Hand-over after the visit to a packaging-machine maker

They sell end-of-line machines from a catalogue to small factories, and want a palletizing cell with a collaborative robot, a short infeed conveyor and two pallet places. One pallet is changed while the other fills. They expect 200 cells a year. Works cost must stay under €18,000, or their customers go on stacking by hand.

**Work**
- Cartons up to 20 kg, usually 362 × 250 × 222 mm, sometimes only 250 × 200 mm on plan. They stand side by side, so only the top face is free.
- At least 8 cartons a minute.
- Nine-leg plastic pallets, 1,200 × 1,000 × 140 mm, stacked four layers high with the usual carton.
- Some customers will fit their own tools, so the tool face must follow ISO 9409-1-50-4-M6. The robot must be able to set a tool at any angle, and hold the 20 kg carton out level.

**Site**
- Everything stands on a floor of 3.2 × 3.2 m.
- Cartons arrive from the packing line 570 mm above the floor.
- A lift truck moves the station. Its forks are 120 × 50 mm, 700 mm apart. The station without its conveyor must weigh less than 600 kg.
- Single-phase 230 V on a 16 A circuit, and works air at 6 bar.
- Dusty packing halls with occasional splashes: IP54 for the robot.

**People**
- No fence. People walk up to change pallets, so ISO 10218 and ISO/TS 15066 apply.
- After a stop or a power cut the robot must hold its position and keep hold of the carton.
- Someone pinned by the robot must be freed after an emergency stop without restarting the drives.

The customer's fitters do the servicing, with ordinary hand tools. Processes and suppliers are open.

---

**What the stack asks of the arm**

The arm stands between the pallets. The centre of the farthest usual carton is then about 1,315 mm from its axis. On the lowest layer the wrist hangs 619 mm below the shoulder, so shoulder to wrist must span 1,440 mm. Links of 810 and 730 mm give 1,540. At the nearest carton of the fourth layer the elbow bends 146° of its 160°. A fixed shoulder at 1,382 mm therefore serves all four layers, and a lifting column would add cost for nothing.

The carton weighs 196 N. With half a g of acceleration I design for 300 N.

**Arm or gantry**

A gantry would have to bridge 2.74 m of pallets, with legs where the pallet truck wants to pass, and it couldn't set a tool at any angle. A four-axis arm with parallel rods saves two joints but also keeps the tool plumb, and its rods pinch. I choose six axes: base, shoulder, elbow, forearm roll, wrist pitch and tool roll.

A bought arm of this class would, I judge, use up most of the €18,000. So the arm is built from one joint layout in three sizes, two of each per cell.

**Torque, axis by axis**

A low-cost planetary gear with 5 arc minutes of play would let the wrist wander 2.2 mm at 1,540 mm. Strain-wave units avoid that, are short, and leave a hollow middle. Their crossed roller bearing carries the link's tilting load.

| Axes | Reducer | Rated / peak |
|---|---|---|
| Base, shoulder | size 45, 161:1 | 819 / 1,147 N m |
| Elbow, roll | size 32, 121:1 | 281 / 459 N m |
| Pitch, tool roll | size 25, 101:1 | 125 / 200 N m |

- **Base:** the stretched arm has about 100 kg m². The motor's rotor, geared 161:1, adds about 90. 819 N m brings both to 120°/s in about 0.5 s.
- **Shoulder:** the carton alone asks 196 N × 1.54 m = 302 N m. With gripper and arm I estimate about the full rating. Acceleration comes out of the peak.
- **Elbow:** 300 N × 0.73 m = 219 N m. With gripper, wrist and forearm I estimate 360 N m, over the mean rating and under the peak.
- **Roll:** a carton held out sideways asks about 135 N m.
- **Pitch:** a carton held out level has its centre at 512 mm, which is 100 N m. The gripper adds about 20.
- **Tool roll:** the load lies on its axis, so it only has to turn it.

The large motor gives 6.4 × 161 × 0.8 = 824 N m, which matches its reducer. Power-off brakes hold 8 × 161 = 1,288, 4 × 121 = 484 and 2 × 101 = 202 N m at the outputs.

**Joints that a fitter can open**

Motor, brake and encoders form a cartridge that goes in from the cap end. The wave generator comes off through the neck. Before that a puller, which comes with the cell, draws the output's code ring off the cable tube by two M3 threads.

Each seam between housings has a spigot, one clocking pin and a ring of radial screws under a flat sealing band. The large seam has 24 M6. At 1.65 kN of friction each, on a radius of 75 mm, they hold 2,970 N m in torsion. With the brake's torque in tilt and torsion at once, a screw's share is 1.15 kN.

Housings are A356-T6 sand castings with milled seats. At 400 a year of each size a die-casting tool wouldn't pay, and milling from solid wastes most of the billet. Flanges, motor housings and bearing plates are turned 6061. The caps are moulded ABS with 1.5° of draft.

The links are drawn 6061 tubes, 116 × 4 and 96 × 3 mm, with turned collars bonded and screwed in. At 1,147 N m the plain upper tube sees 30 MPa. Its screw rows lie where 40 mm of collar backs the wall.

**Taking a carton by its top**

Side clamps need gaps between cartons. Suction doesn't. The gripper is 349 × 250 mm over its nozzles and screw heads, so it stays inside the usual carton's outline.

It has 48 bellows cups. At −0.3 bar, with 28 mm of each cup effective, they hold 890 N, three times the load. A 250 × 200 carton covers 24 cups, which at the same vacuum is still 445 N. A 0.5 mm orifice in each cup limits the leak from the open ones: at −0.41 bar 24 of them pass 56 l/min, where 0.8 mm would pass 144. Two ejectors, bought for 30 l/min each at that vacuum, sit in the gripper, and its body is an extrusion that serves as the vacuum chamber.

**Column, base and cabinet**

The arm's foot has eight M12 on a 228 mm circle. A 180 × 10 mm steel tube puts the column's wall 9 mm inside those threads, clear of the weld. At peak torque it bends so little that the wrist moves 0.27 mm.

The base is a welded frame of 60 × 120 × 5 mm tube under a 10 mm deck. Fork tubes with a 132 × 62 mm opening lie 350 mm either side of the arm. The pallet guides bolt on at site, so the station travels narrow. Six pads take levelling screws and M16 anchors.

A 350 mm wide cabinet of 2 mm laser-cut, bent sheet surrounds the column. It needs no press tools at 200 a year.

**Infeed**

Ten 50 mm rollers at 91 mm pitch keep a roller on each side of the centre of a 250 mm carton. A 200 W gearmotor drives them through ribbed belts at 244 mm/s. The last 368 mm to the stop takes 1.5 s.

**Power, air and stopping**

A 3,000 W supply feeds the joints at 48 V. The motors could draw more together, so the controller plans each move within 2,600 W.

Power and bus cables run through the joints, where the clear bores are 22, 17 and 12 mm. Two 8 mm air tubes wouldn't fit the wrist, so they run outside in a 23 mm conduit with loops at the joints.

A stop drops two contactors and sets the brakes. The suction valve is normally open, so air keeps the carton held without electricity. To free someone, a spring-return key on the desk is held while the joint's field on the touch screen beside it is pressed.

**Assembly and service**

1. Weld and paint base and column, bolt them together and level them.
2. Build and run in each joint on the bench.
3. Fit the cabinet, then build the arm from the foot outward, drawing the harness through. Shoulder joint and upper link are screwed together on the bench, where a straight driver reaches all round their seam.
4. Add gripper and conduit, set the conveyor, and teach the pick point.

The whole arm unplugs behind the cabinet door. The covers of the conveyor's motor belt come off with the drive in place.

**Check against the brief**

- 20 kg carton: not shown at the shoulder. Held still it asks about the full 819 N m, with no margin, and that is an estimate, so the arm's masses have to be summed. At full stretch half a g would ask about 1,230 N m, over the peak, so the controller limits moves there to 0.35 g, about 1,110 N m, to be corrected by the same sum. With the forearm level the elbow exceeds its mean rating, so its mean torque over a cycle has to be worked out, and its duty cycle and life are to be tested.
- Carton held out level: not shown at the wrist, even with the arm drawn in and the forearm steep: about 120 of 125 N m, where the gripper's share has yet to be worked out from its mass. Whether the cups hold it sideways is to be tested. Missed at full reach: the carton is then 1.54 + 0.51 = 2.05 m out, which takes shoulder and elbow over their ratings. How far out does the buyer need it?
- Small carton: to be tested. At −0.3 bar its 445 N is 1.5 times the load. Porous board asks for twice, which is 608 N at −0.41 bar. There the 24 open cups take 56 of the ejectors' 60 l/min, so what porous board leaks besides is to be tested (more than 4 l/min asks for larger ejectors), and whether dust clogs the orifices. Uncovered cups reach 36 mm past its ends, and nothing on the conveyor holds the next carton back. The controller therefore picks 41 mm, one cup pitch, toward the stop, which keeps them off it and still covers 24 cups.
- 8 a minute: to be tested. The largest swing, about 148°, takes 1.2 s at full speed and about 0.5 s more for its ramps, but the speed allowed near people may govern.
- Two pallets, four layers: met on reach, 1,440 of 1,540 mm. Approach paths are to be tested. Changing one pallet while the other fills depends on the scanners' fields, below.
- ISO tool face: met, with four M6 and a 6 mm pin hole on a 50 mm circle round a 31.5 mm pilot. The locating pin is pressed into the stem's head and leaves with it, since in the flange it would fill the hole that a customer's tool needs for its own pin. Any tool angle: met by the joints' ranges, but not past the forearm. Folded back, the gripper strikes it (125 + 48 mm against 160 between the axes), so the angles lost have to be worked out. Whether the conduit's outer loops follow the wrist all the way is to be tested.
- Floor: met, 2.80 × 2.84 m over the pads.
- Infeed height: met, 570 mm.
- Forks: met, 120 × 50 mm in 132 × 62 mm openings 700 mm apart. Mass: met by estimate, about 505 of 600 kg, before battery and air receiver.
- Supply: to be tested. 3,500 W / 230 V = 15.2 A, but the two power supplies and the gearmotor at full output already make 3,440 W before losses. The controller therefore allows the arm 2,600 W. If the supplies lose 10% and the gearmotor 35%, the cell draws 2,889 + 267 + 308 = 3,464 W. Air at 6 bar: to be tested, since the ejectors are rated at 6 bar and the air unit and tubes take some of it. That drop, and the suction left, have to be worked out first.
- IP54: seals and gaskets are in place at the joints, to be tested. Missed at the tool face, whose 28 mm bore opens into the last joint: it needs a sealing disc.
- ISO 10218 and ISO/TS 15066: missed. At 120°/s the farthest carton passes at 2.75 m/s, so safety scanners must slow the arm when someone comes near. Their places and fields have to be worked out, since a loaded pallet hides whoever stands behind it, and so has the slow speed. Contact is sensed from motor current, without torque sensors, and the joints have no hard stops, which is to be tested.
- Holding after a stop or power cut: met by brake torque, 1,288 N m against about 819 at the shoulder, 484 against 360 at the elbow and 202 against 120 at the wrist; vacuum holding is to be tested while the works air lasts. Missed for the carton when a power cut stops the compressor too: the ejectors then need a check valve and an air receiver. They empty it while they hold, so its size has to be worked out from the time: how long must it last?
- Freeing a person: to be tested. After an emergency stop one person works key and touch screen at the desk; buttons under the caps would ask for three screws out first, and a second person at the key. Only friction holds a joint once its brake opens, so how briefly to open it has to be worked out, and how far the arm sinks must be tested. Missed with the mains off, since the key needs the 48 V supply: a battery must feed controller, screen, boards and brakes, and its size and changeover have to be worked out.
- Servicing with hand tools: to be tested at the drive boards and seams. The wrist's plugs are wider than the ways that their cores take, so the crimp contacts must be released first. The shoulder joint and upper link must come off together to be parted. To be tested inside a joint too, where the output's code ring is bonded to the cable tube and must come off before the reducer can be reached. A weak retaining compound, 10 N/mm² at most, holds the large ring on 314 mm² with 3.1 kN, and the puller's two M3 screws of class 8.8 bear 5.8 kN. The joint's zero must be set anew afterwards.
- Works cost: not costed. One joint layout in three sizes, the fixed column and the bent sheet serve it.

**Still to do**

The model below doesn't have the safety scanners, the tool face's sealing disc, the check valve and air receiver, the battery, or the puller for the code rings.

1. Before release: do the sums that the check above leaves open, work these parts out, add and test them, ask the buyer how far out the carton must be held level and how long it must stay held in a power cut, and price the cell with them.
2. Before the first delivery: the other tests.

design.py (build123d, millimetres) builds the pieces and their assembly, and ends with product, the parts list, where each made piece names the folder of its shop programs. Its other words: bodies: what moves as one, the first standing still; joins: how the copies of a body hold; joints: a tree, each at 0 in the pose drawn; couples: gears, screws, belts and cables; cables: drawn only; order: each copy with the way it comes from, and how far; show: about six seconds of the product at work; stands: false if it is held, hung or bolted down; mounted: what a wall, door or bench holds; yearly: how many are made in a year; spec: the ratings, loads, sizes and flows of such a product; drives: what moves each axis; tools: tool points with their payload; tolerances: datums, sizes and fits that matter, by piece. Part 1 of 5:

FILE: design.py
"""Collaborative palletizing cell: a six-axis arm on a cabinet, with a vacuum gripper and a roller infeed."""

import math
from collections import defaultdict, namedtuple
from dataclasses import dataclass
from functools import cache

from build123d import *


# ---------------------------------------------------------------- sizes: joints


@dataclass(frozen=True)
class Size:
    """One size of joint. Its origin is where the port's axis meets the barrel's; +z points to the cap, +x to the port."""

    name: str
    barrel: float  # housing: outside diameter
    neck: float  # diameter of the output neck and of the port
    taper: tuple  # z of the cone from the neck up to the barrel
    seam: float  # z of the output flange's shoulder
    port: float  # x of the port's face
    rim: float  # z of the slanted rim on the axis
    top: float  # z of the cap's face
    wall: float
    neck_bore: float
    step: float  # z where the neck's bore ends
    spigot: float  # the output flange enters the next port on this diameter
    spigot_l: float
    spigot_bore: float
    band: float  # width of the flat ring over a seam's screws
    seam_m: int  # radial screws of a seam: thread, length, angle either side of each land between the circular spline's screws, washer, and N m to tighten
    seam_l: int
    seam_fan: float
    seam_washer: tuple
    seam_nm: float
    cord: float  # O-ring in the neck
    gear: int  # strain wave unit, catalogue sizes: size, ratio, seat, outer ring, circular spline, wave generator
    ratio: int
    seat: float
    ring: float
    ring_h: float
    ring_pcd: float
    ring_screws: tuple  # number, thread, length
    pilot: float  # recess in the hat's brim
    spline: float
    spline_h: float
    spline_pcd: float
    spline_screws: tuple
    wave: float
    wave_h: float
    mean: int  # N m that the unit bears as the mean of a cycle, and at starts and stops
    peak: int
    cup: float  # motor: housing, stator, end turns, magnet ring
    stator: float
    stator_l: float
    turns: float
    magnet: float
    bearing: tuple  # number, bore, outside, width
    tube_bearing: tuple
    nose: float  # both ends of the rotor shaft
    nose_seal: tuple  # lip seal between rotor shaft and output flange: track and outside
    circlip: tuple  # DIN 471: groove's diameter and width, ring's thickness
    key: int
    bore: float
    brake: float
    brake_h: float
    post_m: int  # standoffs under the drive board, the cable plate and the cap
    posts: tuple
    fork: float  # x of the root of the cable plate's arm that passes the motor's plug
    board: float
    sink: tuple  # bar of the heat block under the bridge
    feed: float  # diameter of the 48 V cores that come in
    wire: float  # of those that go on, and of the motor's: 10, 4 and 1.5 mm2
    pins: float  # power plugs: pitch, width and current
    plug_w: float
    plug_amps: int
    lead_r: float  # where the motor's stands
    watts: int
    motor_nm: float  # lasting torque of the motor, and its current
    amps: int
    brake_nm: float
    dowel: tuple  # diamond pins, diameter and length: two clock the outer ring, two the output flange
    grams: tuple  # reducer, motor, brake

    rated = property(lambda s: min(s.mean, int(s.motor_nm * s.ratio * EFFICIENCY)))
    end = property(lambda s: s.seam + 1)  # the neck's end
    rebate = property(lambda s: s.neck - 2 * REBATE)
    seam_wall = property(lambda s: (s.rebate - s.spigot) / 2)
    seam_sink = property(lambda s: s.seam_m + s.seam_washer[1] + 0.2)  # the screws' heads and washers lie in a slot, each on a flat
    seam_slot = property(lambda s: s.seam_washer[0] + 0.5)
    seam_seat = property(lambda s: s.rebate / 2 - s.seam_sink)
    room = property(lambda s: s.barrel - 2 * s.wall)
    throat = property(lambda s: s.spline + 3)
    face = property(lambda s: s.seat - s.spline_h)  # the circular spline's face
    web = property(lambda s: s.face - WEB)
    brim = property(lambda s: s.seat + s.ring_h)  # the flexspline's brim
    hub = property(lambda s: s.bearing[2] + 8)
    floor = property(lambda s: s.brim + CUP_FLANGE)
    spring_z = property(lambda s: s.floor - s.bearing[3] - SPRING_H)
    stack = property(lambda s: (s.floor + 2 + s.turns, s.floor + 2 + s.stator_l - s.turns))
    back = property(lambda s: s.floor + s.stator_l + 7)  # the motor housing's rear face
    notch = property(lambda s: 4 * s.wire + 2)
    deck = property(lambda s: s.back + END_PLATE)
    brake_z = property(lambda s: s.deck - BRAKE_PILOT)
    rear_z = property(lambda s: s.brake_z - s.bearing[3])  # the locating bearing
    brake_top = property(lambda s: s.brake_z + s.brake_h)
    post_pcd = property(lambda s: (s.cup + s.stator) / 2)
    board_z = property(lambda s: s.deck + s.posts[0])
    sink_y = property(lambda s: (s.brake + s.sink[1]) / 2 + 1)
    sink_h = property(lambda s: s.posts[0] - GAP_PAD[1])
    board_top = property(lambda s: s.board_z + BOARD_T)
    plate_z = property(lambda s: s.board_top + s.posts[1])
    cap_seat = property(lambda s: s.plate_z + CABLE_PLATE_T + s.posts[2])
    tube = property(lambda s: s.bore - 2)
    tube_bore = property(lambda s: s.tube_bearing[1] - 3)
    diamond = property(lambda s: (s.dowel[0], s.dowel[1] // 2, s.dowel[1] // 2))
    tube_z = property(lambda s: (s.web, s.brake_top + ENCODER_H))
    wave_z = property(lambda s: s.face + 3)
    shaft_z = property(lambda s: (s.wave_z - CIRCLIP_LAND - SEAL_TRACK, s.brake_top + CIRCLIP_LAND + CODE_RING))
    grooves = property(lambda s: ((s.wave_z - s.circlip[1], s.wave_z), (s.brake_top, s.brake_top + s.circlip[1])))
    keys = property(lambda s: ((s.wave_z + s.wave_h / 2, (s.wave_h - 3) // 2 * 2), (s.brake_z + s.brake_h / 2, s.brake_h - 6)))


LARGE = Size("L", barrel=210, neck=180, taper=(-66, -54), seam=-92, port=122, rim=95, top=138,
             wall=6, neck_bore=166.2, step=-60, spigot=150, spigot_l=15, spigot_bore=114, band=16, seam_m=6, seam_l=25, seam_fan=5, seam_washer=(13, 1.6), seam_nm=15, cord=3,
             gear=45, ratio=161, seat=-40, ring=190, ring_h=37, ring_pcd=180, ring_screws=(18, 6, 55), pilot=158,
             spline=155, spline_h=19, spline_pcd=140, spline_screws=(12, 8, 30), wave=114, wave_h=19, mean=819, peak=1147,
             cup=166, stator=150, stator_l=40, turns=9, magnet=96, bearing=(6810, 50, 65, 7), tube_bearing=(6705, 25, 32, 4), nose=42, nose_seal=(35, 45), circlip=(39.5, 1.85, 1.75), key=6, bore=30,
             brake=96, brake_h=22, post_m=4, posts=(40, 7, 12), fork=0, board=172, sink=(50, 30), feed=6, wire=6, pins=14, plug_w=13, plug_amps=85, lead_r=61,
             watts=2200, motor_nm=6.4, amps=51, brake_nm=8, dowel=(6, 16), grams=(6900, 2400, 950))
MEDIUM = Size("M", barrel=170, neck=144, taper=(-60, -34), seam=-74, port=102, rim=78, top=116,
              wall=5.5, neck_bore=132.4, step=-48, spigot=114, spigot_l=15, spigot_bore=78, band=16, seam_m=6, seam_l=25, seam_fan=0, seam_washer=(13, 1.6), seam_nm=15, cord=2.5,
              gear=32, ratio=121, seat=-30, ring=142, ring_h=28, ring_pcd=132, ring_screws=(12, 5, 45), pilot=114,
              spline=110, spline_h=14, spline_pcd=100, spline_screws=(16, 5, 20), wave=81, wave_h=14, mean=281, peak=459,
              cup=121, stator=104, stator_l=34, turns=7, magnet=66, bearing=(6808, 40, 52, 7), tube_bearing=(6704, 20, 27, 4), nose=34, nose_seal=(30, 40), circlip=(32.3, 1.6, 1.5), key=5, bore=24,
              brake=80, brake_h=18, post_m=4, posts=(35, 7, 8), fork=0, board=138, sink=(40, 15), feed=6, wire=4.5, pins=12, plug_w=10, plug_amps=50, lead_r=50,
              watts=1200, motor_nm=3.1, amps=28, brake_nm=4, dowel=(5, 12), grams=(3100, 1100, 550))
SMALL = Size("S", barrel=120, neck=104, taper=(-61, -53), seam=-83, port=77, rim=60, top=91,
             wall=4.5, neck_bore=96.5, step=-55, spigot=83, spigot_l=14, spigot_bore=52, band=14, seam_m=4, seam_l=20, seam_fan=0, seam_washer=(9, 0.8), seam_nm=4.5, cord=2,
             gear=25, ratio=101, seat=-43, ring=110, ring_h=24, ring_pcd=102, ring_screws=(12, 4, 40), pilot=88,
             spline=85, spline_h=10, spline_pcd=77, spline_screws=(16, 4, 16), wave=63, wave_h=11, mean=140, peak=200,
             cup=93, stator=80, stator_l=28, turns=5, magnet=50, bearing=(6806, 30, 42, 7), tube_bearing=(6702, 15, 21, 4), nose=26, nose_seal=(24, 32), circlip=(24.9, 1.3, 1.2), key=3, bore=19,
             brake=56, brake_h=16, post_m=3, posts=(35, 6, 8), fork=-15, board=92, sink=(30, 15), feed=4.5, wire=3, pins=11, plug_w=10, plug_amps=40, lead_r=30,
             watts=500, motor_nm=1.55, amps=12, brake_nm=2, dowel=(3, 10), grams=(1440, 540, 240))
SIZES, EFFICIENCY = (LARGE, MEDIUM, SMALL), 0.8

RIM_SLANT, BLEND = 11, 4  # the rim rises toward the port
CAP_WALL, CAP_DRAFT, CAP_BEVEL = 3.5, 1.5, 0.055  # the bevel as a share of the barrel
GROOVES, GROOVE_PITCH, GROOVE_W, GROOVE_DEPTH = 6, 0.05, 0.028, 1  # pitch and width as shares of the barrel
POST_ANGLES, PLATE_ANGLES = (0, 120, 240), (60, 180, 300)
WEB, CUP_FLANGE, END_PLATE, PILOT, BOARD_T, GASKET_T, CABLE_PLATE_T = 19, 6, 8, 6, 2, 1, 2
BRIM_PILOT, BRAKE_PILOT, NOSE_ROOM, CIRCLIP_LAND, CODE_RING, SEAL_TRACK = 2, 1.5, 2, 4, 4, 7
BUS_D, SIGNAL_D, THERMISTOR_D, PLUG_REACH, BRAKE_LANE = 4, 2.5, 1.4, 10, 12  # leads in a joint
SOCKET_H, PLUG_H, SHROUD, LATCH = 9, 10, 1.5, (5, 1, 0.6)  # power plugs; their latch's width, thickness and barb
TAIL, TAIL_PITCH, TAIL_DRILL = (1.6, 3), 4, 1.85  # their sockets have four solder tails a pole
TIE_RING, TIE_HOLE, STUD = (2, 10), 3, {3: 6, 4: 7}  # the cable plate's ring, from the harness hole outward; a standoff's stud, by its thread
GAP_PAD = (3, 2.5)  # under the bridge, free and squeezed
BAND_T, REBATE = 1.5, 1.2  # the flat ring over a seam's screws lies in a rebate
SEAM_RELIEF = 6  # a seam's threads begin so deep in the spigot, which gives the screws length to stretch
SEAM_PIN, PIN_AT, PIN_PROUD, PIN_SLOT = (4, 10), 3.5, 2, (3.5, 6.5, 1.5)  # the pin that clocks a seam, from the shoulder; its slot's depth, length and corners
ENCODER_H, TUBE_SHOULDER, SEAL_W, SPRING_H = 18, 9.5, 4, 1.5  # the first two count from the brake's top
CAP_FOAM, CAP_LIFT, CAP_WASHER = 3, 2, 0.8  # the cap's gasket, free and squeezed, and the sealing washers of its screws
SLIP, EASY, BOND, TIGHT, PRESS = 0.04, 0.06, 0.06, 0.012, 0.045  # on diameter: a turned pilot, one in a milled seat, a bonded seat, a journal or dowel, a press fit
DIAMOND_PLAY, DIAMOND_LAND, DIAMOND_WAIST = 0.06, 1 / 6, 2 / 3  # a diamond pin's head: under its hole, and its lands and waist as shares of the diameter
PIN_ROOM = 0.2  # at each end of a locating pin, which its blind holes keep in
DOWEL_ZONE = 0.05  # position of the dowel holes at a reducer, from its pilot; the reducer is ordered with the same
RING_BOND = 0.03  # on diameter, for the retaining compound under a code ring; the output's is a weak one, 10 N/mm2 at most, and lets a puller draw the ring off
TOOL_FACE, TOOL_D, TOOL_PCD, TOOL_PILOT = -120, 63, 50, 31.5  # ISO 9409-1-50-4-M6
TOOL_DIAMOND = (6, 8, 6)  # the diamond pin at either end of the gripper's stem: diameter, shank and head
TOOL_STEP, TOOL_SOCKET_Z = (88, -101), -109  # the socket is on the far side

# ---------------------------------------------------------------- sizes: links and pose

SHOULDER_Z, UPPER_ARM, FOREARM = 1382, 810, 730
UPPER_LEAN, FOREARM_DROP = 37, 38  # from upright, and below level
UPPER_TUBE, FORE_TUBE = (116, 4), (96, 3)  # outside and wall
SHOULDER_COLLAR, ELBOW_COLLAR, ROLL_COLLAR, WRIST_COLLAR, SOCKET = 24, 20, 28, 8, 40
TUBE_SCREW_ANGLES = range(30, 360, 60)
FOOT_D, FOOT_FLANGE, FOOT_PCD, FOOT_LAND, FOOT_POCKET = 260, 20, 228, 42, 34  # each bolt lies in a pocket between two lands
FOOT_DOWEL, DOWEL_IN, DOWEL_SLOT = (8, 30), 9, 10  # one dowel enters a hole in the foot, the other a slot of this length
CONDUIT, CLAMP_W, HOLDER_W, WORM_ANGLE, HOLDER_TURN = 23, 20, 28, 55, 30
HOLDER_RIB = (21, 1.5)  # bore and width of the rib in a stem holder, which lies in a groove of the corrugated conduit
UPPER_CLAMPS, FORE_CLAMPS, CLAMP_RISE = (200, 646), (165, 590), 27  # along each link; the conduit's middle above the tube

# ---------------------------------------------------------------- sizes: gripper

STEM_L, STEM_D, STEM_FLANGE, STEM_FOOT, STEM_PCD = 188, 36, 12, 84, 66
STEM_WALL, STEM_SPIGOT, STEM_BORE, STEM_SCREW_ANGLES, STEM_DOWEL_ANGLES = 3, 30, 18, range(0, 360, 90), (22.5, 202.5)
STEM_CLIPS, STEM_BAND, CLIP_ANGLE, CLIP_REACH = (-66, -131), (43, 6), 200, 45
ADAPTER, ADAPTER_SCREWS = (170, 180, 10), (68, 45)
ADAPTER_RIM, ADAPTER_RIB, ADAPTER_POCKET = 3, 12, (8, 8)  # depth and corners of the pockets underneath
GRIPPER, GRIPPER_END, END_CORNER, GRIPPER_WALL, GRIPPER_FLOOR = (312, 250, 50), 14, 2, 3, 5  # wall and floor
CUPS, CUP_PITCH, CUP_D, CUP_H = (8, 6), 41, 36, 33
CUP_ORIFICE = (0.5, 2)  # diameter and length of the restrictor in a cup's stem
SIDE_GROOVE = (8, 1)  # along each side of the body
FITTING_Y, SWITCH_X = 70, -130  # air for suction enters on the far side, air for release on the near
EJECTOR_YS, EJECTOR_D, NOZZLE_D, NOZZLE_CORD, PORT_BOSS, CROSSOVER_D, BLOW_D = (64, 90), 22, 12, 2.5, 11, 20, 2
NOZZLE_THREAD, EJECTOR_PLAY, EJECTOR_RING, GALLERY_D = 4, 2, (8.5, 2), 6
RING_LEAD_IN = (20, 2, 0.5)  # where an ejector's ring enters the rear block: angle, length, and radius of both edges
BLANK_YS = (30, *EJECTOR_YS)  # the front block's row of blanking screws, either side of its middle
CARTON = (362, 250, 222)

# ---------------------------------------------------------------- sizes: base and cabinet

BASE_X, BASE_W, BASE_H, DECK_T = (-780, 870), 700, 150, 10
BEAM, PAD, CROSS_X = (60, 120, 5), (150, 100, 20), (-750, -230, 230, 840)
PAD_OUT, PAD_HOLES, JACK = 65, 25, (16, 50)  # a pad stands out so far, with anchor and levelling screw this far from its edges
FORK, FORK_X, FORK_Z, FORK_PLAY = (140, 70, 4), (-350, 350), 66, 0.5  # tubes for a lift truck's forks, either side of the centre of mass
GUIDE, GUIDE_X, PAD_BACK = (80, 50, 3, 980), -596, 14  # its pad is set back from the pallet
GUIDE_SEAT, GUIDE_FLANGE, GUIDE_BOLTS = (200, 40, 15), (150, 60, 8), (56, 5)  # the bolts, from the guide's middle
SIDE_RAIL, SIDE_RAIL_X, LEAD_IN = (20, 25), (-590, 620), 60  # a pallet's edge runs along it; its mitre leads the pallet in
COLUMN, COLUMN_FOOT, COLUMN_HEAD, DOUBLER_T = (180, 10), (380, 300, 20), (280, 280, 24), 20
COLUMN_BOLTS = [(x, y) for x in (-155, 155) for y in (-105, -30, 30, 105)]
GUSSET, GUSSET_Y = (90, 240, 10), 62
FRONT, REAR, CABINET_W, CABINET_TOP, BEVEL, SLOPE, SHEET = -322, 820, 350, 1170, 25, 240, 2
EDGE_BREAK, BAR_BREAK, PLATE_CHAMFER = 0.3, 0.2, 0.5  # cut edges that a hand meets: broken at the bench on large sheets and tubes and on bright bar, milled on top of a plate
SEAMS, RETURN = (-110, 117), 20
LUG, LUG_Z, LUG_X = (30, 20, 10), 10, (-266, -128, -86, 143, 470, 795)  # screws along the cabinet's foot
PLINTH, PLINTH_T = (18, 10), 5  # the frame that it stands on shows so far at its ends and sides
PLINTH_IN, PLINTH_SCREWS_X = 22, (-200, 300, 700)
SILL_Z = BASE_H + PLINTH_T
COVER_LUG_X = (-250, -150)  # the front cover's screws in the roof
DOOR_X, DOOR_Z, DOOR_CUT, DOOR_DEPTH, DOOR_GAP = (230, 782), (207, 1133), 234, 15, 3
HINGE_Z, HINGE, LOCK_X, LOCK_Z = (312, 948), (50, 48, 3), 735, (295, 746)
ARM_PLATE_X, ARM_PLATE_W, ARM_PLATE_T, OUTLET = (-295, 250), 300, 12, (178, 52)
VALVE_BOX, VALVE_BOX_AT, VALVE_SCREWS = (146, 180, 62), (-208, -42), (83.5, 20)
COAT_PLAY = 0.3  # all round the valve box's front, for the powder on it and on the cover
LAMP_AT = (445, -78)
PORT_Y, BULKHEAD_Z, SOCKET_Z, INLET_Z = 120, (452, 511), (284, 335, 386), 200
AIR_Y, AIR_Z, AIR_OUT, AIR_BRACKET_T = (41, -21), 560, 40, 3
BACKPLATE_X, BACKPLATE_Z, RAIL_Z, RAIL_L = (200, 790), (220, 900), 520, 480
BASE_PLUG, BASE_SOCKET_H, BASE_POLES, BASE_PLUG_AT = (20, 38, 40), 32, (-10, 0, 10), (270, 630)  # the arm's connector, behind the door
PRECHARGE, PRECHARGE_AT = (40, 95, 20), (600, 330)  # its resistor
FAN, FAN_Z, SWITCH_Z, SCREEN, SCREEN_UP, BUTTONS_UP = 125, (330, 680), 850, (155, 90), 55, -85
EARTH_STUDS = ((760, 435), (290, 420), (600, 60), (60, 300))  # on the backplate, the door, the deck and the front cover
PALLET_SENSOR_X = (-480, 480)
PALLET, PALLET_DECK, PALLET_LEGS, PALLET_LEG = (1200, 1000, 140), 40, (482, 432), ((135, 75), (175, 108))  # a leg at the floor and at the top

# ---------------------------------------------------------------- sizes: conveyor

CONVEYOR_X, CONVEYOR_Y, SIDE_Z, SIDE_T, SIDE_FLANGES = (-1868, -908), (-400, 150), (480, 630), 3, (40, 72)
ROLLERS, ROLLER_X, ROLLER_PITCH, ROLLER_D, ROLLER_Z = 10, -1818, 91, 50, 545
PULLEY_D, BELT_Y, BELT = 43, (51, 63), (9, 2)  # four-rib PJ belts
LEG, LEG_X, LEG_PLATE, RAILS_Z = (40, 2), (-1812, -958), (100, 40, 5), 145
TIE, TIE_X, TIE_Z = (50, 16), (-1678, -1036), 500
CRADLE_X, CRADLE_W, CRADLE_Z, MOTOR_Z, HANGER_FLANGE = -1226, 188, 290, 380, 24
FENCE, FENCE_Y, FENCE_Z, FENCE_POSTS = (920, 20, 70), -60, 620, (-1700, -1110)
BRACKET_T, GUARD_Y, GUARD_GAP, BELT_WAY, MOTOR_GUARD = 6, 71, 3, 114, (174, 183, 56)
COVER_FOOT, COVER_SCREWS, TRAY_SLOT, DRIVER_WAY = 28, (16, 12), (-4, 14), 11  # the tray slides down and up so far, to tighten and slacken its belt
EYE_X, EYE_TOP, STOP_H, WAITING_X = -957, 668, 72, -1453
INFEED_STOP = (-1773, 598)  # a second emergency stop, on the far side and out of the arm's reach

# ---------------------------------------------------------------- features

X, Y, Z = Vector(1, 0, 0), Vector(0, 1, 0), Vector(0, 0, 1)
UP = (Align.CENTER, Align.CENTER, Align.MIN)
PITCH = {3: 0.5, 4: 0.7, 5: 0.8, 6: 1, 8: 1.25, 10: 1.5, 12: 1.75, 16: 2}
CLEARANCE = {3: 3.4, 4: 4.5, 5: 5.5, 6: 6.6, 8: 9, 10: 11, 12: 13.5, 16: 17.5}
HEAD = {3: 5.5, 4: 7, 5: 8.5, 6: 10, 8: 13, 10: 16, 12: 18, 16: 24}
G18, G14 = (9.7, 0.907), (13.2, 1.337)  # pipe threads G1/8 and G1/4: diameter and pitch

# A drilled hole: mouth, direction, drill and depth; thread and its length; counterbore and its depth; countersink.
Bore = namedtuple("Bore", "at along d depth m thread pitch head sink cone blind reamed", defaults=(0, 0, 0, 0, 0, 0, False, False))


def polar(r, angle, z=0):
    return Vector(r * math.cos(math.radians(angle)), r * math.sin(math.radians(angle)), z)


def grid(xs, ys, z=0):
    return [Vector(x, y, z) for x in xs for y in ys]


def both(v):
    return (-v, v)


def plain(at, along, d, depth):
    return Bore(Vector(at), Vector(along), d, depth)


def clear(at, along, m, depth, sink=0, cone=False):
    """A screw's clearance hole, counterbored by sink or countersunk."""
    return Bore(Vector(at), Vector(along), CLEARANCE[m], depth, head=HEAD[m] + 0.5 if sink else 0, sink=sink, cone=round(2.24 * m + 0.5, 1) if cone else 0)


def tapped(at, along, m, length, blind=True, pitch=None):
    pitch = pitch or PITCH[m]
    return Bore(Vector(at), Vector(along), round(m - pitch, 1), length + 2 * pitch * blind, m, length, pitch, blind=blind)


def dowel(at, along, d, depth, blind=True):
    return Bore(Vector(at), Vector(along), d, depth, blind=blind, reamed=True)


def shifted(holes, place):
    return [h._replace(at=(place * Pos(h.at)).position, along=(place * Pos(h.along)).position - place.position) for h in holes]


def drill(holes):
    """Cuts the holes from the piece that is being built."""
    tools = []
    for h in holes:
        r, first = h.d / 2, (h.m or h.d) / 2
        if h.sink:
            mouth = [(h.head / 2, -0.5), (h.head / 2, h.sink), (first, h.sink)]
        elif h.cone:
            mouth = [(h.cone / 2 + 0.5, -0.5), (first, h.cone / 2 - first)]
        else:
            mouth = [(first, -0.5)]
        thread = [(first, h.thread), (r, h.thread)] if h.m and h.blind else []
        end = [(r, h.depth), (0, h.depth + 0.6 * r)] if h.blind else [(first, h.depth + 0.8), (0, h.depth + 0.8)]
        section = Face(Wire.make_polygon([(u, 0, v) for u, v in [(0, -0.5), *mouth, *thread, *end]]))
        tools.append(Solid.revolve(section, 360, Axis.Z).moved(Plane(h.at, z_dir=h.along).location))
    add(tools, mode=Mode.SUBTRACT)


def steps(z, *rows, inside=False, edge=0.5):
    """One side of a turned outline as (radius, z), from z through rows of (diameter, end) or (diameter, end, diameter there). Outer corners are chamfered."""
    way, line = -1 if inside else 1, []
    for d, end, *last in rows:
        line += [p for p in ((d / 2, z), ((last or [d])[0] / 2, end)) if p not in line[-1:]]
        z = end
    points = [Vector(line[0][0] - way * 9, line[0][1]), *map(Vector, line), Vector(line[-1][0] - way * 9, z)]
    out = []
    for a, b, c in zip(points, points[1:], points[2:]):
        u, v = (b - a).normalized(), (c - b).normalized()
        cut = min(edge, 0.45 * (b - a).length, 0.45 * (c - b).length)
        out += [b - u * cut, b + v * cut] if edge and way * u.cross(v).Z > 0.95 else [b]
    return [(round(p.X, 4), round(p.Y, 4)) for p in out]


def turn(outside, inside=None, plane=Plane.XY, mode=Mode.ADD):
    """Revolves an outline about the plane's z."""
    inside = inside or [(0, outside[0][1]), (0, outside[-1][1])]
    section = Face(Wire.make_polygon([plane.from_local_coords((r, 0, z)) for r, z in outside + inside[::-1]]))
    revolve(section, Axis(plane.origin, plane.z_dir), mode=mode)


def sleeve(outer, inner, z0, z1, edge=0.5, **how):
    turn(steps(z0, (outer, z1), edge=edge), steps(z0, (inner, z1), inside=True, edge=edge) if inner else None, **how)


def block(xs, ys, zs, mode=Mode.ADD):
    with Locations((sum(xs) / 2, sum(ys) / 2, sum(zs) / 2)):
        Box(*(abs(b - a) for a, b in (xs, ys, zs)), mode=mode)


def prism(points, plane, amount, mode=Mode.ADD):
    extrude(plane * Face(Wire.make_polygon(points)), amount, dir=plane.z_dir, mode=mode)


def hexagon(flats, z0, z1, plane=Plane.XY, mode=Mode.ADD):
    prism([polar(flats / math.sqrt(3), a) for a in range(0, 360, 60)], plane.offset(z0), z1 - z0, mode)


def fold(points, t, plane, length):
    """A bent sheet, with an inside radius of one thickness. The points run along one face; the metal lies to their left."""
    points = [Vector(p) for p in points]
    normals = [Z.cross((b - a).normalized()) for a, b in zip(points, points[1:])]
    other = [p + (m + n) * (t / (1 + m.dot(n))) for p, m, n in zip(points, normals[:1] + normals, normals + normals[-1:])]
    section = Face(Wire.make_polygon(points + other[::-1]))
    for p, q, m, n in zip(points[1:], other[1:], normals, normals[1:]):
        for corner, radius in zip((q, p) if m.cross(n).Z > 0 else (p, q), (t, 2 * t)):
            section = section.fillet_2d(radius, [section.vertices().sort_by_distance(corner)[0]])
    extrude(plane * section, length, dir=plane.z_dir)


def pan(corners, depths, t=SHEET, plane=Plane.XY):
    """A sheet with its face on the plane, and a flange of each depth folded down from the edges, counter-clockwise. The corners are those of the flat middle."""
    prism([Vector(p) for p in corners], plane.offset(-t), t)
    corners = [plane.from_local_coords(p) for p in corners]
    for a, b, depth in zip(corners, corners[1:] + corners[:1], depths):
        if depth:
            along = (b - a).normalized()
            fold([(-1, 0), (2 * t, 0), (2 * t, depth)], t, Plane(a + along * t, x_dir=along.cross(plane.z_dir), z_dir=along), (b - a).length - 2 * t)


def break_edges(piece, t, size):
    """Both edges of each cut face of a sheet or tube that is t thick."""
    normals = defaultdict(list)
    for face in piece.faces():
        for edge in face.edges():
            normals[edge].append(face.normal_at(edge @ 0.5))
    if size:
        chamfer([e for e, (a, b) in normals.items() if abs(a.dot(b)) < 0.01 and abs(e.length - t) > 0.01], size)


def chamfer_top(piece, size):
    """The upper edges of a plate; the lower ones are only broken."""
    if size:
        chamfer(piece.edges().group_by(Axis.Z)[-1], size)
        chamfer(piece.edges().group_by(Axis.Z)[0], EDGE_BREAK)


def box_tube(w, h, wall, length):
    """Hollow section along z, from z = 0."""
    with BuildSketch() as section:
        RectangleRounded(w, h, 2 * wall)
        RectangleRounded(w - 2 * wall, h - 2 * wall, wall, mode=Mode.SUBTRACT)
    extrude(section.sketch, length)


def slab(length, width, t, corner=3):
    with BuildSketch() as outline:
        RectangleRounded(length, width, corner)
    extrude(outline.sketch, t)


def threads(holes):
    """The tapped holes of a piece, as the product lists them."""
    return [thread(False, h.m, h.at, h.at + h.along * h.thread, h.pitch) for h in holes if h.m]


def thread(male, d, start, end, pitch=None):
    return {"male": male, "d": d, "pitch": pitch or PITCH[d], "from": listed(start), "to": listed(end)}


def listed(v):
    return [round(c, 4) + 0.0 for c in Vector(v)]


# ---------------------------------------------------------------- joint: made pieces


def rim_plane(s, lift=0):
    return Plane((0, 0, s.rim), x_dir=X.rotate(Axis.Y, -RIM_SLANT), z_dir=Z.rotate(Axis.Y, -RIM_SLANT)).offset(lift)


def port_plane(s):
    """The port's face; its z points into the housing and its x to the cap."""
    return Plane((s.port, 0, 0), x_dir=Z, z_dir=-X)


def bolt_circle(n):
    return [(k + 0.5) * 360 / n for k in range(n)]


def seam_angles(s):
    """They lie between the screws of the circular spline, and leave 0 degrees to the pin."""
    lands = s.spline_screws[0]
    return sorted({(k * 360 / lands + a) % 360 for k in range(lands) for a in both(s.seam_fan)} - {0})


def seam_holes(s, plane):
    """Screw holes round a socket whose mouth is the plane, with z pointing in."""
    return shifted([clear(polar(s.seam_seat, a, s.band / 2), polar(-1, a), s.seam_m, s.seam_wall - s.seam_sink) for a in seam_angles(s)], plane.location)


def seam_seats(s, plane):
    """Cuts the slot for the screws' heads round such a socket, and inside it the axial slot for the spigot's pin."""
    depth, length, corner = PIN_SLOT
    with Locations(*[plane.location * Rot(0, 0, a) * Pos(s.seam_seat + s.seam_sink, 0, s.band / 2) for a in seam_angles(s)]):
        Box(2 * s.seam_sink, s.rebate / 2, s.seam_slot, mode=Mode.SUBTRACT)
    with BuildSketch(plane) as slot, Locations((s.spigot / 2, 0)):
        RectangleRounded(2 * depth, SEAM_PIN[0] + EASY, corner)
    extrude(slot.sketch, length, dir=plane.z_dir, mode=Mode.SUBTRACT)


def spigot_holes(s, shoulder):
    """Relieved threads for the seam's screws, and the seat of its pin."""
    through = [tapped(polar(s.spigot / 2, a, shoulder - s.band / 2), polar(-1, a), s.seam_m, (s.spigot - s.spigot_bore) / 2, blind=False) for a in seam_angles(s)]
    return [h._replace(head=CLEARANCE[s.seam_m], sink=SEAM_RELIEF) for h in through] + [dowel((s.spigot / 2, 0, shoulder - PIN_AT), -X, SEAM_PIN[0], SEAM_PIN[1] - PIN_PROUD + 1)]


def gear_dowels(s, pcd, z, way):
    """Dowel holes in the reducer (1), or in the piece that it stands on (-1). The pilot centres the reducer, and the pins, relieved toward it, only clock it.
    The screws carry the torque: at a friction of 0.15 each ring of them holds twice the peak, 2500, 910 and 430 N m in sizes L, M and S."""
    return [dowel(polar(pcd / 2, a, z), way * Z, s.dowel[0], s.dowel[1] / 2 + PIN_ROOM) for a in (0, 180)]


def housing_holes(s):
    n, m, length = s.ring_screws
    reach = length - s.ring_h - CUP_FLANGE
    return ([tapped(polar(s.ring_pcd / 2, a, s.seat), -Z, m, math.ceil(2 * reach + 3 * PITCH[m] + 0.1) / 2) for a in bolt_circle(n)]
            + gear_dowels(s, s.ring_pcd, s.seat, -1) + seam_holes(s, port_plane(s)))


@cache
def housing_body(s, stock=0):
    """The outside of a housing: barrel, neck and port, with stock on the neck's end and the port's face."""
    with BuildPart() as tee:
        with BuildSketch(Plane.XZ.rotated((0, 0, 180))) as section:
            Polygon((0, -s.barrel), (s.neck / 2, -s.barrel), (s.neck / 2, s.taper[0]), (s.barrel / 2, s.taper[1]), (s.barrel / 2, s.barrel), (0, s.barrel), align=None)
            fillet([v for v in section.vertices() if abs(v.Y) < s.barrel], 1.5 * BLEND)
        revolve(axis=Axis.Z)
        with Locations(Plane.YZ):
            Cylinder(s.neck / 2, s.port + stock, align=UP, rotation=(0, 0, 90))
        fillet([e for e in tee.edges() if e.geom_type not in (GeomType.LINE, GeomType.CIRCLE)], BLEND)
        split(bisect_by=Plane.XY.offset(s.end - stock), keep=Keep.TOP)
    return tee.part


@cache
def housing_core(s, stock=0, prints=1):
    """The room inside a housing, less the machining stock, and running on past each mouth."""
    with BuildPart() as core:
        with Locations(Plane.YZ):
            Cylinder(s.spigot / 2 - 3, s.port + prints, align=UP, rotation=(0, 0, 90))
        sleeve(s.barrel, 0, s.step, s.seat + PILOT + 3, edge=0, mode=Mode.SUBTRACT)
        sleeve(s.neck, 0, s.end, s.step, edge=0, mode=Mode.SUBTRACT)
        turn(steps(s.end - prints, (s.neck_bore - 2 * stock, s.step - stock), (s.throat - 2 * stock, s.seat + stock), (s.ring - 2 * stock, s.seat + PILOT), (s.room, s.rim + s.barrel / 8 + prints), edge=0))
    return core.part


@cache
def make_housing(s):
    with BuildPart() as housing:
        add(housing_body(s))
        split(bisect_by=rim_plane(s), keep=Keep.BOTTOM)
        add(housing_core(s), mode=Mode.SUBTRACT)
        turn(steps(0, (s.spigot, s.spigot_l + 0.5), inside=True), plane=port_plane(s), mode=Mode.SUBTRACT)
        sleeve(s.barrel + 20, s.rebate, 0, s.band, edge=0, plane=port_plane(s), mode=Mode.SUBTRACT)
        turn([(s.neck_bore / 2 + 0.5, s.end), (s.neck_bore / 2, s.end + 0.5)], mode=Mode.SUBTRACT)
        seam_seats(s, port_plane(s))
        drill(housing_holes(s))
    return housing.part


def cap_holes(s):
    depth = s.top - s.cap_seat
    return [clear(polar(s.post_pcd / 2, a, s.top), -Z, s.post_m, depth, sink=depth - CAP_WALL) for a in POST_ANGLES]


def cap_body(s, wall=0):
    """The cap's outside, or with a wall its inside, running on below the slanted rim."""
    lean, bevel, low = math.tan(math.radians(CAP_DRAFT)), CAP_BEVEL * s.barrel - 0.59 * wall, s.rim - s.barrel / 8
    radius = lambda z: s.barrel / 2 - wall - (z - s.rim) * lean
    top = s.top - wall
    with BuildPart() as body:
        with BuildSketch(Plane.XZ) as section:
            Polygon((0, low), (radius(low), low), (radius(top - bevel), top - bevel), (radius(top) - bevel, top), (0, top), align=None)
            fillet([v for v in section.vertices() if v.X > 1 and v.Y > low + 1], CAP_WALL + 1 - wall)
        revolve(axis=Axis.Z)
    return body.part


@cache
def cap_room(s):
    """What the core forms: the inside, less the screw bosses."""
    with BuildPart() as room:
        add(cap_body(s, CAP_WALL))
        for h in cap_holes(s):
            r = h.head / 2 + 2.2
            turn([(r - 0.4, -h.depth), (r, -CAP_WALL - 1), (r + 0.3, -CAP_WALL - 0.3), (r + 1, -CAP_WALL), (r + 1, 0)], plane=Plane(h.at), mode=Mode.SUBTRACT)
    return room.part


@cache
def cap_skin(s):
    """What the cavity forms: the outside, with its grooves and screw wells."""
    with BuildPart() as skin:
        add(cap_body(s))
        for k in range(GROOVES):
            x, half = (k + 0.3) * GROOVE_PITCH * s.barrel, GROOVE_W * s.barrel / 2
            prism([(x - half, s.top), (x - half + 0.5, s.top - GROOVE_DEPTH), (x + half - 0.5, s.top - GROOVE_DEPTH), (x + half, s.top)], Plane.XZ.offset(-s.barrel / 2), s.barrel, Mode.SUBTRACT)
        for h in cap_holes(s):
            turn([(h.d / 2, -h.depth), (h.d / 2 + 0.06, -h.sink), (h.head / 2, -h.sink), (h.head / 2 + 0.4, 0)], plane=Plane(h.at), mode=Mode.SUBTRACT)
    return skin.part


@cache
def make_cap(s):
    with BuildPart() as cap:
        add(cap_skin(s))
        add(cap_room(s), mode=Mode.SUBTRACT)
        split(bisect_by=rim_plane(s, CAP_LIFT), keep=Keep.TOP)
    return cap.part


@cache
def make_cap_gasket(s):
    """An oval ring of closed-cell foam for the slanted rim; it is glued to the cap, which squeezes it by a third."""
    stretch = s.barrel / 2 * (1 / math.cos(math.radians(RIM_SLANT)) - 1)
    with BuildPart() as gasket:
        with BuildSketch():
            SlotCenterToCenter(2 * stretch, s.barrel - 1)
            SlotCenterToCenter(2 * stretch, s.room - 1, mode=Mode.SUBTRACT)
        extrude(amount=CAP_FOAM)
    return gasket.part


def turned(outline, holes=()):
    """A piece that is revolved from its outline and then drilled."""
    with BuildPart() as piece:
        turn(*outline)
        if holes:
            drill(holes)
    return piece.part


def motor_housing_outline(s):
    """The front bearing floats in it, on the wave spring."""
    _, bore, outer, _ = s.bearing
    seal = s.spring_z - SEAL_W
    return (steps(seal - 2, (s.hub, s.brim - BRIM_PILOT), (s.pilot - SLIP, s.brim), (s.ring - 1, s.floor), (s.cup, s.back)),
            steps(seal - 2, (bore + 3, seal), (bore + 8, s.spring_z), (outer, s.floor), (s.stator - 4, s.stack[0]), (s.stator, s.back), inside=True))


def ring_holes(s, z, depth):
    n, m, _ = s.ring_screws
    return [clear(polar(s.ring_pcd / 2, a, z), -Z, m, depth) for a in bolt_circle(n)]


def motor_housing_holes(s):
    return ring_holes(s, s.floor, CUP_FLANGE) + [tapped(polar(s.post_pcd / 2, a, s.back), -Z, s.post_m, 10) for a in PLATE_ANGLES]


@cache
def make_motor_housing(s):
    """The motor's leads drop into the open notch in its rim, with their plug on."""
    with BuildPart() as cup:
        turn(*motor_housing_outline(s))
        block(both(s.notch / 2), (0, s.cup), (s.stack[1], s.back), Mode.SUBTRACT)
        drill(motor_housing_holes(s))
    return cup.part


def bearing_plate_outline(s):
    """The rear bearing locates the rotor: its outer ring is clamped between the shoulder and the brake, whose pilot is the recess."""
    outer = s.bearing[2]
    return (steps(s.back - 3, (s.stator - SLIP, s.back), (s.cup, s.deck)),
            steps(s.back - 3, (outer - 4, s.rear_z), (outer, s.brake_z), (s.brake + SLIP, s.deck), inside=True))


def brake_spots(s, z):
    return [polar(s.brake / 2 - s.post_m - 0.5, a, z) for a in PLATE_ANGLES]


def heat_block_holes(s):
    w, depth = s.sink
    return [clear((x, 6.5 - depth / 2, s.sink_h), -Z, s.post_m, s.sink_h, sink=s.sink_h - END_PLATE) for x in both(w / 2 - 9)]


def bearing_plate_holes(s):
    return ([clear(polar(s.post_pcd / 2, a, s.deck), -Z, s.post_m, END_PLATE) for a in PLATE_ANGLES]
            + [tapped(polar(s.post_pcd / 2, a, s.deck), -Z, s.post_m, END_PLATE, blind=False) for a in POST_ANGLES]
            + [tapped(p, -Z, s.post_m, END_PLATE + 3 - BRAKE_PILOT, blind=False) for p in brake_spots(s, s.brake_z)]
            + [tapped((h.at.X, h.at.Y + s.sink_y, s.deck), -Z, s.post_m, END_PLATE + 3, blind=False) for h in heat_block_holes(s)])


@cache
def make_bearing_plate(s):
    return turned(bearing_plate_outline(s), bearing_plate_holes(s))


@cache
def make_heat_block(s):
    """It leads the bridge's heat from the gap pad to the bearing plate, on which it stands in thermal paste, and so to the housing."""
    with BuildPart() as bar:
        Box(*s.sink, s.sink_h, align=UP)
        drill(heat_block_holes(s))
    return bar.part


def rotor_shaft_outline(s, stock=0):
    """Track of the lip seal with its lead-in, nose for the wave generator, journal, collar and seat of the magnet ring, journal, tail for the brake, seat of the code ring."""
    bore, (start, end) = s.bearing[1], s.shaft_z
    track, nose, journal = s.nose_seal[0] + 2 * stock, s.nose - SLIP + 2 * stock, bore + TIGHT + 2 * stock
    return (steps(start, (s.nose_seal[0] - 1.2, start + 1.5 + 2.5 * stock, track), (track, start + SEAL_TRACK), (nose, s.wave_z + s.wave_h), (journal, s.floor), (bore + 3, s.stack[0] - 3), (bore + 8, s.stack[0]),
                  (bore + 4 - BOND, s.rear_z), (journal, s.brake_z - 0.3), (nose, end - CODE_RING), (s.nose - 2 - RING_BOND + 2 * stock, end)),
            steps(start, (s.bore, end), inside=True))


def key_seat(s):
    """x of a keyseat's floor."""
    return s.nose / 2 - 0.6 * s.key


@cache
def make_rotor_shaft(s):
    with BuildPart() as shaft:
        turn(*rotor_shaft_outline(s))
        for groove in s.grooves:
            sleeve(s.nose + 1, s.circlip[0], *groove, edge=0, mode=Mode.SUBTRACT)
        for z, length in s.keys:
            with BuildSketch(Plane((key_seat(s), 0, z), x_dir=Z, z_dir=X)):
                SlotOverall(length, s.key)
            extrude(amount=s.key, mode=Mode.SUBTRACT)
    return shaft.part


def seal_groove(s):
    """Root diameter, lower side and width of the O-ring's groove."""
    return round(s.neck_bore - 1.75 * s.cord), s.end + 4, 1.4 * s.cord


def flange_rows(s):
    """What every output flange has inside the neck."""
    root, low, width = seal_groove(s)
    return (s.neck_bore - 0.8, low), (root, low + width), (s.neck_bore - 0.8, s.step - 2), (s.spline, s.face), (s.wave + 0.4 - SLIP, s.face + 2)


def tube_seat(s):
    """The cable tube is pressed in up to its shoulder; over that are room for the rotor shaft's end, the lip seal's seat, and room for the circlip."""
    (track, outside), end = s.nose_seal, s.shaft_z[0]
    return (s.tube_bearing[1], end - 1), (track + 3, end + 1.5), (outside, s.face - NOSE_ROOM), (s.nose + 12, s.face + 2)


def output_flange_outline(s):
    start = s.seam - s.spigot_l
    return (steps(start, (s.spigot - EASY, s.seam), *flange_rows(s), edge=0.4),
            steps(start, (s.spigot_bore, s.web), *tube_seat(s), inside=True))


def spline_holes(s, z):
    n, m, length = s.spline_screws
    return [clear(polar(s.spline_pcd / 2, a, z), Z, m, s.face - z, sink=s.face - z - (length - 2 * m)) for a in bolt_circle(n)]


def output_flange_holes(s):
    return spline_holes(s, s.seam - s.spigot_l) + gear_dowels(s, s.spline_pcd, s.face, -1) + spigot_holes(s, s.seam)


@cache
def make_output_flange(s):
    return turned(output_flange_outline(s), output_flange_holes(s))


def tool_flange_outline():
    s = SMALL
    return (steps(TOOL_FACE, (TOOL_D, TOOL_STEP[1]), (TOOL_STEP[0], s.seam - 2), *flange_rows(s), edge=0.4),
            steps(TOOL_FACE, (TOOL_PILOT, TOOL_FACE + 6), (28, s.web), *tube_seat(s), inside=True))


def tool_socket_hole():
    return tapped((0, TOOL_D / 2, TOOL_SOCKET_Z), -Y, 8, (TOOL_D - 28) / 2, False, 1)


def tool_flange_holes():
    return (spline_holes(SMALL, TOOL_STEP[1]) + [tapped(polar(TOOL_PCD / 2, a, TOOL_FACE), Z, 6, 12) for a in range(45, 360, 90)]
            + [dowel(polar(TOOL_PCD / 2, 0, TOOL_FACE), Z, TOOL_DIAMOND[0], TOOL_DIAMOND[2] + PIN_ROOM), tool_socket_hole()] + gear_dowels(SMALL, SMALL.spline_pcd, SMALL.face, -1))


@cache
def make_tool_flange():
    return turned(tool_flange_outline(), tool_flange_holes())


def cable_tube_outline(s):
    """Drawn tube with both ends turned: one is pressed into the output flange, the other runs in the encoder's bearing and carries the code ring."""
    (start, end), d = s.tube_z, s.tube_bearing[1]
    return (steps(start, (d + PRESS, s.shaft_z[0] - 1), (s.tube, s.brake_top + TUBE_SHOULDER), (d + TIGHT, end - CODE_RING - 0.5), (d + TIGHT, end - CODE_RING, d - RING_BOND),
                  (d - RING_BOND, end), edge=0.3),
            steps(start, (s.tube_bore, end), inside=True))


@cache
def make_cable_tube(s):
    return turned(cable_tube_outline(s))


def board_holes(s):
    """Middle and diameter of the harness hole and the mounting holes."""
    return [(Vector(), s.tube)] + [(polar(s.post_pcd / 2, a), s.post_m + 0.3) for a in POST_ANGLES]


def wall_run(s, d, lane):
    """How far out a core of diameter d runs along the barrel's wall, on a lane beside the middle."""
    return math.sqrt((s.room / 2 - d / 2 - 1) ** 2 - lane**2)


def power_plug(s, port):
    """Where a plug for +48 V and 0 V stands on the board: the one toward the port, or the one toward the hollow shaft."""
    y = s.post_m + (s.pins + 1) / 2
    at = (math.floor(wall_run(s, s.feed, y + s.pins) - 3.1 * s.feed - PLUG_REACH), y + s.pins / 2) if port else (-s.nose / 2 - 15, s.pins / 2)
    return Pos(*at, s.board_top) * Rot(0, 0, -90)


def motor_plug(s):
    return Pos(0, s.lead_r, s.board_top)


def board_plugs(s):
    """Kind, poles and place of each."""
    return ("Motor", 3, motor_plug(s)), ("Power", 2, power_plug(s, True)), ("Power", 2, power_plug(s, False))


def core_ends(s, plug, poles):
    return [(plug * Pos(p.X, s.plug_w / 2, SOCKET_H + PLUG_H / 2)).position for p in pole_spots(s, poles)]


def harness_ends(s, port):
    """Where +48 V and 0 V leave their plug, and the mouth of the bus plug: those toward the port, or those toward the hollow shaft."""
    y = -s.pins - 3
    x = math.floor(wall_run(s, BUS_D, y) - 4.2 * BUS_D) if port else -s.tube / 2 - 3 * BUS_D
    return core_ends(s, power_plug(s, port), 2) + [Vector(x, y, s.board_top + 4)]


def lead_ends(s):
    """Mouths of the plugs for the brake, the encoders and the winding's thermistor. They are on top of the board and face its edge."""
    inset = lambda x: math.floor(math.sqrt((s.board / 2 - 6) ** 2 - x**2))
    return [Vector(x, way * inset(x), s.board_top + 3) for x, way in ((BRAKE_LANE, -1), (0, -1), (1.5 * s.pins + 5, 1))]


def tool_end():
    """Mouth of the plug for the tool socket's lead, on the small board; it faces the hollow shaft."""
    return Vector(0, -SMALL.tube / 2 - 10, SMALL.board_top + 3)


@cache
def make_drive_board(s):
    with BuildPart() as board:
        Cylinder(s.board / 2, BOARD_T, align=UP)
        drill([plain(p, Z, d, BOARD_T) for p, d in board_holes(s)])
        for _, poles, place in board_plugs(s):
            drill(shifted([plain(p, -Z, TAIL_DRILL, BOARD_T) for p in tail_spots(s, poles)], Pos(0, 0, -s.board_z) * place))
    return board.part


def cable_plate_arms(s):
    """Root and end of each."""
    return [(X * root, polar(s.post_pcd / 2, a)) for root, a in zip((0, s.fork, 0), POST_ANGLES)]


def cable_plate_holes(s):
    t = CABLE_PLATE_T
    return ([clear(end + Z * t, -Z, s.post_m, t) for _, end in cable_plate_arms(s)]
            + [plain(polar((s.tube + sum(TIE_RING)) / 2, a, t), -Z, TIE_HOLE, t) for a in bolt_circle(6)])


@cache
def cable_plate_outline(s):
    with BuildSketch() as outline:
        Circle(s.tube / 2 + TIE_RING[1])
        for root, end in cable_plate_arms(s):
            SlotCenterPoint((root + end) / 2, end, 2 * s.post_m)
            with Locations(end):
                Circle(s.post_m + 1.5)
        inside = [v for v in outline.vertices() if sum(outline.face().is_inside(Vector(v) + polar(0.2, a)) for a in range(0, 360, 10)) > 19]
        fillet(inside, 2.5)
        Circle(s.tube / 2 + TIE_RING[0], mode=Mode.SUBTRACT)
    return outline.sketch


@cache
def make_cable_plate(s):
    """An insulating ring on three arms, clamped between standoffs of its own; the 48 V cores are tied down on it."""
    with BuildPart() as plate:
        extrude(cable_plate_outline(s), CABLE_PLATE_T)
        drill(cable_plate_holes(s))
    return plate.part


# ---------------------------------------------------------------- joint: bought pieces


@cache
def make_flexspline(s):
    """The reducer's fixed part: the crossed roller bearing's outer ring and the hat."""
    with BuildPart() as hat:
        sleeve(s.ring - EASY, s.spline + 0.4, s.seat, s.brim - 4)
        turn(steps(s.brim - 4, (s.ring - 2, s.brim)), steps(s.brim - 4, (s.wave - 1.6, s.brim - 3), (s.pilot, s.brim), inside=True, edge=0))
        sleeve(s.wave, s.wave - 1.6, s.wave_z, s.brim - 4, edge=0)
        drill(ring_holes(s, s.brim, s.ring_h) + gear_dowels(s, s.ring_pcd, s.seat, 1))
    return hat.part


def circular_spline_holes(s):
    n, m, _ = s.spline_screws
    return [tapped(polar(s.spline_pcd / 2, a, s.face), Z, m, 2.5 * m) for a in bolt_circle(n)] + gear_dowels(s, s.spline_pcd, s.face, 1)


@cache
def make_circular_spline(s):
    return turned((steps(s.face, (s.spline, s.brim - 4.3)), steps(s.face, (s.wave + 0.4, s.brim - 4.3), inside=True)), circular_spline_holes(s))


def keyway(s, z0, z1):
    block((0, key_seat(s) + s.key + 0.2), both(s.key / 2), (z0, z1), Mode.SUBTRACT)

@cache
def make_wave_generator(s):
    with BuildPart() as cam:
        sleeve(s.wave - 1.8, s.nose, s.wave_z, s.wave_z + s.wave_h)
        keyway(s, s.wave_z, s.wave_z + s.wave_h)
    return cam.part


@cache
def make_stator(s):
    """Lamination stack with its potted end turns."""
    (low, high), end = s.stack, s.stack[1] + s.turns
    return turned((steps(low - s.turns, (s.stator - 6, low), (s.stator - BOND, high), (s.stator - 6, end)),
                   steps(low - s.turns, (s.magnet + 5, low), (s.magnet + 1.4, high), (s.magnet + 5, end), inside=True)))


@cache
def make_ring(outer, inner, z0, z1, edge=0.5):
    with BuildPart() as ring:
        sleeve(outer, inner, z0, z1, edge)
    return ring.part


@cache
def make_diamond_pin(d, shank, head):
    """The round shank is pressed in. The head bears on two lands, toward +y and -y, and lets its hole lie 0.14 off along x."""
    land, waist = DIAMOND_LAND * d / 2, DIAMOND_WAIST * d / 2
    with BuildPart() as pin:
        turn(steps(0, (d + TIGHT, shank), (d - DIAMOND_PLAY, shank + head)))
        corner = math.sqrt(((d - DIAMOND_PLAY) / 2) ** 2 - land**2)
        for way in (-1, 1):
            prism([(way * x, y) for x, y in ((land, d), (land, corner), (waist, 0), (land, -corner), (land, -d), (d, -d), (d, d))], Plane.XY.offset(shank), head, Mode.SUBTRACT)
    return pin.part


def make_rotor(s):
    """The magnet ring on its steel yoke."""
    return make_ring(s.magnet, s.bearing[1] + 4, *s.stack)


def ball_track(bearing, play=0, mode=Mode.ADD):
    _, bore, outer, width = bearing
    with Locations((0, 0, width / 2)):
        Torus((bore + outer) / 4, 0.14 * (outer - bore) + play, mode=mode)


@cache
def make_inner_ring(bearing):
    _, bore, outer, width = bearing
    with BuildPart() as ring:
        sleeve((2 * bore + outer) / 3, bore, 0, width)
        ball_track(bearing, 0.03, Mode.SUBTRACT)
    return ring.part


@cache
def make_outer_ring(bearing):
    """With the track that its balls fill."""
    _, bore, outer, width = bearing
    with BuildPart() as ring:
        sleeve(outer, (bore + 2 * outer) / 3, 0, width)
        ball_track(bearing)
    return ring.part


def make_shaft_seal(s):
    bore = s.bearing[1]
    return make_ring(bore + 8, bore - 0.3, s.spring_z - SEAL_W, s.spring_z - 0.2)


def make_wave_spring(s):
    outer = s.bearing[2]
    return make_ring(outer - 0.5, outer - 4, s.spring_z, s.spring_z + SPRING_H, 0)


@cache
def make_circlip(s):
    """DIN 471, as it sits in its groove."""
    root, _, t = s.circlip
    with BuildPart() as ring:
        sleeve(s.nose + 5, root, 0, t, edge=0)
        block((-s.nose, 0), both(2), (0, t), Mode.SUBTRACT)
        drill([plain((-s.nose / 2 - 0.3, y, t), -Z, 1.5, t) for y in both(3.8)])
    return ring.part


@cache
def make_gap_pad(s):
    with BuildPart() as pad:
        Box(*s.sink, GAP_PAD[0], align=UP)
    return pad.part


def make_nose_seal(s):
    """Its lip faces the reducer, whose grease it keeps from the hollow shaft, the encoders and the brake. It runs at 6 m/s at most, on a hardened and ground track."""
    (track, outside), z = s.nose_seal, tube_seat(s)[1][1]
    return make_ring(outside + 0.2, track - 0.3, z, z + SEAL_W)


@cache
def make_seam_screw(s):
    """A cap screw with its captive washer, which bears at z = 0."""
    d, t = s.seam_washer
    with BuildPart() as screw:
        with Locations((0, 0, t)):
            add(make_screw("ISO4762", s.seam_m, s.seam_l))
        sleeve(d, 0, 0, t, edge=0)
    return screw.part


def pole_spots(s, poles):
    return [Vector((k - (poles - 1) / 2) * s.pins, 0) for k in range(poles)]


def tail_spots(s, poles):
    return [pole + p for pole in pole_spots(s, poles) for p in grid(both(TAIL_PITCH / 2), both(TAIL_PITCH / 2))]


def keyed_wells(s, poles, play=0):
    """A D-shaped well round each contact: the plug goes in one way only."""
    r = s.plug_w / 2 - SHROUD - play
    with BuildSketch(Plane.XY.offset(SOCKET_H)) as wells, Locations(*pole_spots(s, poles)):
        Circle(r)
        Rectangle(2 * r, r, align=(Align.CENTER, Align.MIN))
        Circle(0.18 * s.plug_w, mode=Mode.SUBTRACT)
    return wells.sketch


def barb(back, z):
    """The ramp on a socket's back, under which the plug's latch catches at z."""
    w, _, out = LATCH
    prism([(back, z), (back - out, z), (back, z + 3 * out)], Plane.YZ.offset(-w / 2), w)


def latch(back, z, root):
    w, t, out = LATCH
    inside, outside, hook = back - out - 0.1, back - out - 0.1 - t, z - 0.05
    prism([(back, root), (outside, root), (outside, z - 2), (back - 0.1, z - 1), (back - 0.1, hook), (inside, hook), (inside, root - 3), (back, root - 3)], Plane.YZ.offset(-w / 2), w)


@cache
def make_power_socket(s, poles):
    """It stands on the board, with its contacts sunk in the shroud."""
    with BuildPart() as socket:
        Box((poles - 1) * s.pins + s.plug_w, s.plug_w, SOCKET_H, align=UP)
        extrude(keyed_wells(s, poles), SHROUD - SOCKET_H, mode=Mode.SUBTRACT)
        drill([plain(p + Z * SOCKET_H, -Z, s.plug_w / 2, 1) for p in pole_spots(s, poles)])
        barb(-s.plug_w / 2, SOCKET_H - 3)
        with Locations(*[p - Z * TAIL[1] for p in tail_spots(s, poles)]):
            Cylinder(TAIL[0] / 2, TAIL[1], align=UP)
    return socket.part


@cache
def make_power_plug(s, poles):
    """Its cores leave toward +y. Their crimped contacts are drawn through the arm first, and then clicked into it."""
    with BuildPart() as plug:
        with Locations((0, 0, SOCKET_H)):
            Box((poles - 1) * s.pins + s.plug_w, s.plug_w, PLUG_H, align=UP)
        extrude(keyed_wells(s, poles, 0.1), SHROUD + 0.5 - SOCKET_H)
        latch(-s.plug_w / 2, SOCKET_H - 3, SOCKET_H + PLUG_H)
    return plug.part


def make_cap_washer(m):
    return make_ring(HEAD[m], m + 0.1, 0, CAP_WASHER, 0)


def make_rotor_code_ring(s):
    return make_ring(s.nose + 10, s.nose - 2, s.shaft_z[1] - CODE_RING, s.shaft_z[1], 0.3)


def code_ring_holes(s):
    """Threads for a puller, which bears on the cable tube's end."""
    return [tapped((x, 0, s.tube_z[1]), -Z, 3, CODE_RING, blind=False) for x in both((s.nose + 10 + s.tube_bearing[1]) / 4)]


@cache
def make_output_code_ring(s):
    with BuildPart() as ring:
        add(make_ring(s.nose + 10, s.tube_bearing[1], s.tube_z[1] - CODE_RING, s.tube_z[1], 0.3))
        drill(code_ring_holes(s))
    return ring.part


def make_seam_band(s):
    return make_ring(s.rebate + 2 * BAND_T, s.rebate - 0.9, 0.2, s.band - 0.2, 0)


@cache
def make_bush(d, length, bore, lip):
    """A rubber cable bush for a hole of diameter d, 4 % over size; it points to -z."""
    return turned((steps(-length, (1.04 * d, 0), *([(d + 2 * lip, lip)] if lip else []), edge=0), steps(-length, (bore, lip), edge=0)))


@cache
def make_key(size, length):
    with BuildPart() as key:
        with BuildSketch():
            SlotOverall(length, size)
        extrude(amount=size)
    return key.part


def brake_holes(s):
    return [clear(p, -Z, s.post_m, s.brake_h + 2) for p in brake_spots(s, s.brake_top + 2)]


@cache
def make_brake(s):
    """Pressure plate, room for the friction disc, armature and coil. The pressure plate clamps the rear bearing's outer ring."""
    z, disc = s.brake_z, s.brake - 4 * s.post_m - 2
    return turned((steps(z, (s.brake, s.brake_top)),
                   steps(z, (s.bearing[2] - 4, z + 3), (disc + 1, z + 6), (s.nose + 10, s.brake_top), inside=True, edge=0.3)), brake_holes(s))


@cache
def make_brake_disc(s):
    """Its hub lies between the rear bearing's inner ring and the circlip."""
    z = s.brake_z
    with BuildPart() as disc:
        turn(steps(z, (s.bearing[1] + 4, z + 3.2), (s.brake - 4 * s.post_m - 2, z + 5.8), (s.nose + 8, s.brake_top), edge=0.3), steps(z, (s.nose, s.brake_top), inside=True))
        keyway(s, z, s.brake_top)
    return disc.part


@cache
def make_encoder_reader(s):
    """One head reads the rotor's ring, the other the output's. A lip centres it on the brake, and between the rings is the seat of the cable tube's bearing."""
    (_, _, outer, width), z, shoulder = s.tube_bearing, s.brake_top, s.brake_top + TUBE_SHOULDER
    with BuildPart() as reader:
        turn(steps(z - 2, (s.brake + 1.6, z + 2), (s.nose + 15, z + ENCODER_H), edge=0.3),
             steps(z - 2, (s.brake + SLIP, z), (s.nose + 11, shoulder - 1), (outer - 2, shoulder), (outer, shoulder + width), (s.nose + 11, z + ENCODER_H), inside=True, edge=0.2))
        block(both(5), (-s.nose / 2 - 11.5, -s.nose / 2 - 6.5), (z + 2, z + 8))
        drill(brake_holes(s))
    return reader.part


def standoff_hole(m, length):
    deep = min(8, length - 1.5)
    return tapped((0, 0, length), -Z, m, deep)._replace(depth=deep + 0.2)


@cache
def make_standoff(m, length):
    with BuildPart() as post:
        hexagon(1.75 * m, 0, length)
        turn(steps(-STUD[m], (m, 1)))
        drill([standoff_hole(m, length)])
    return post.part
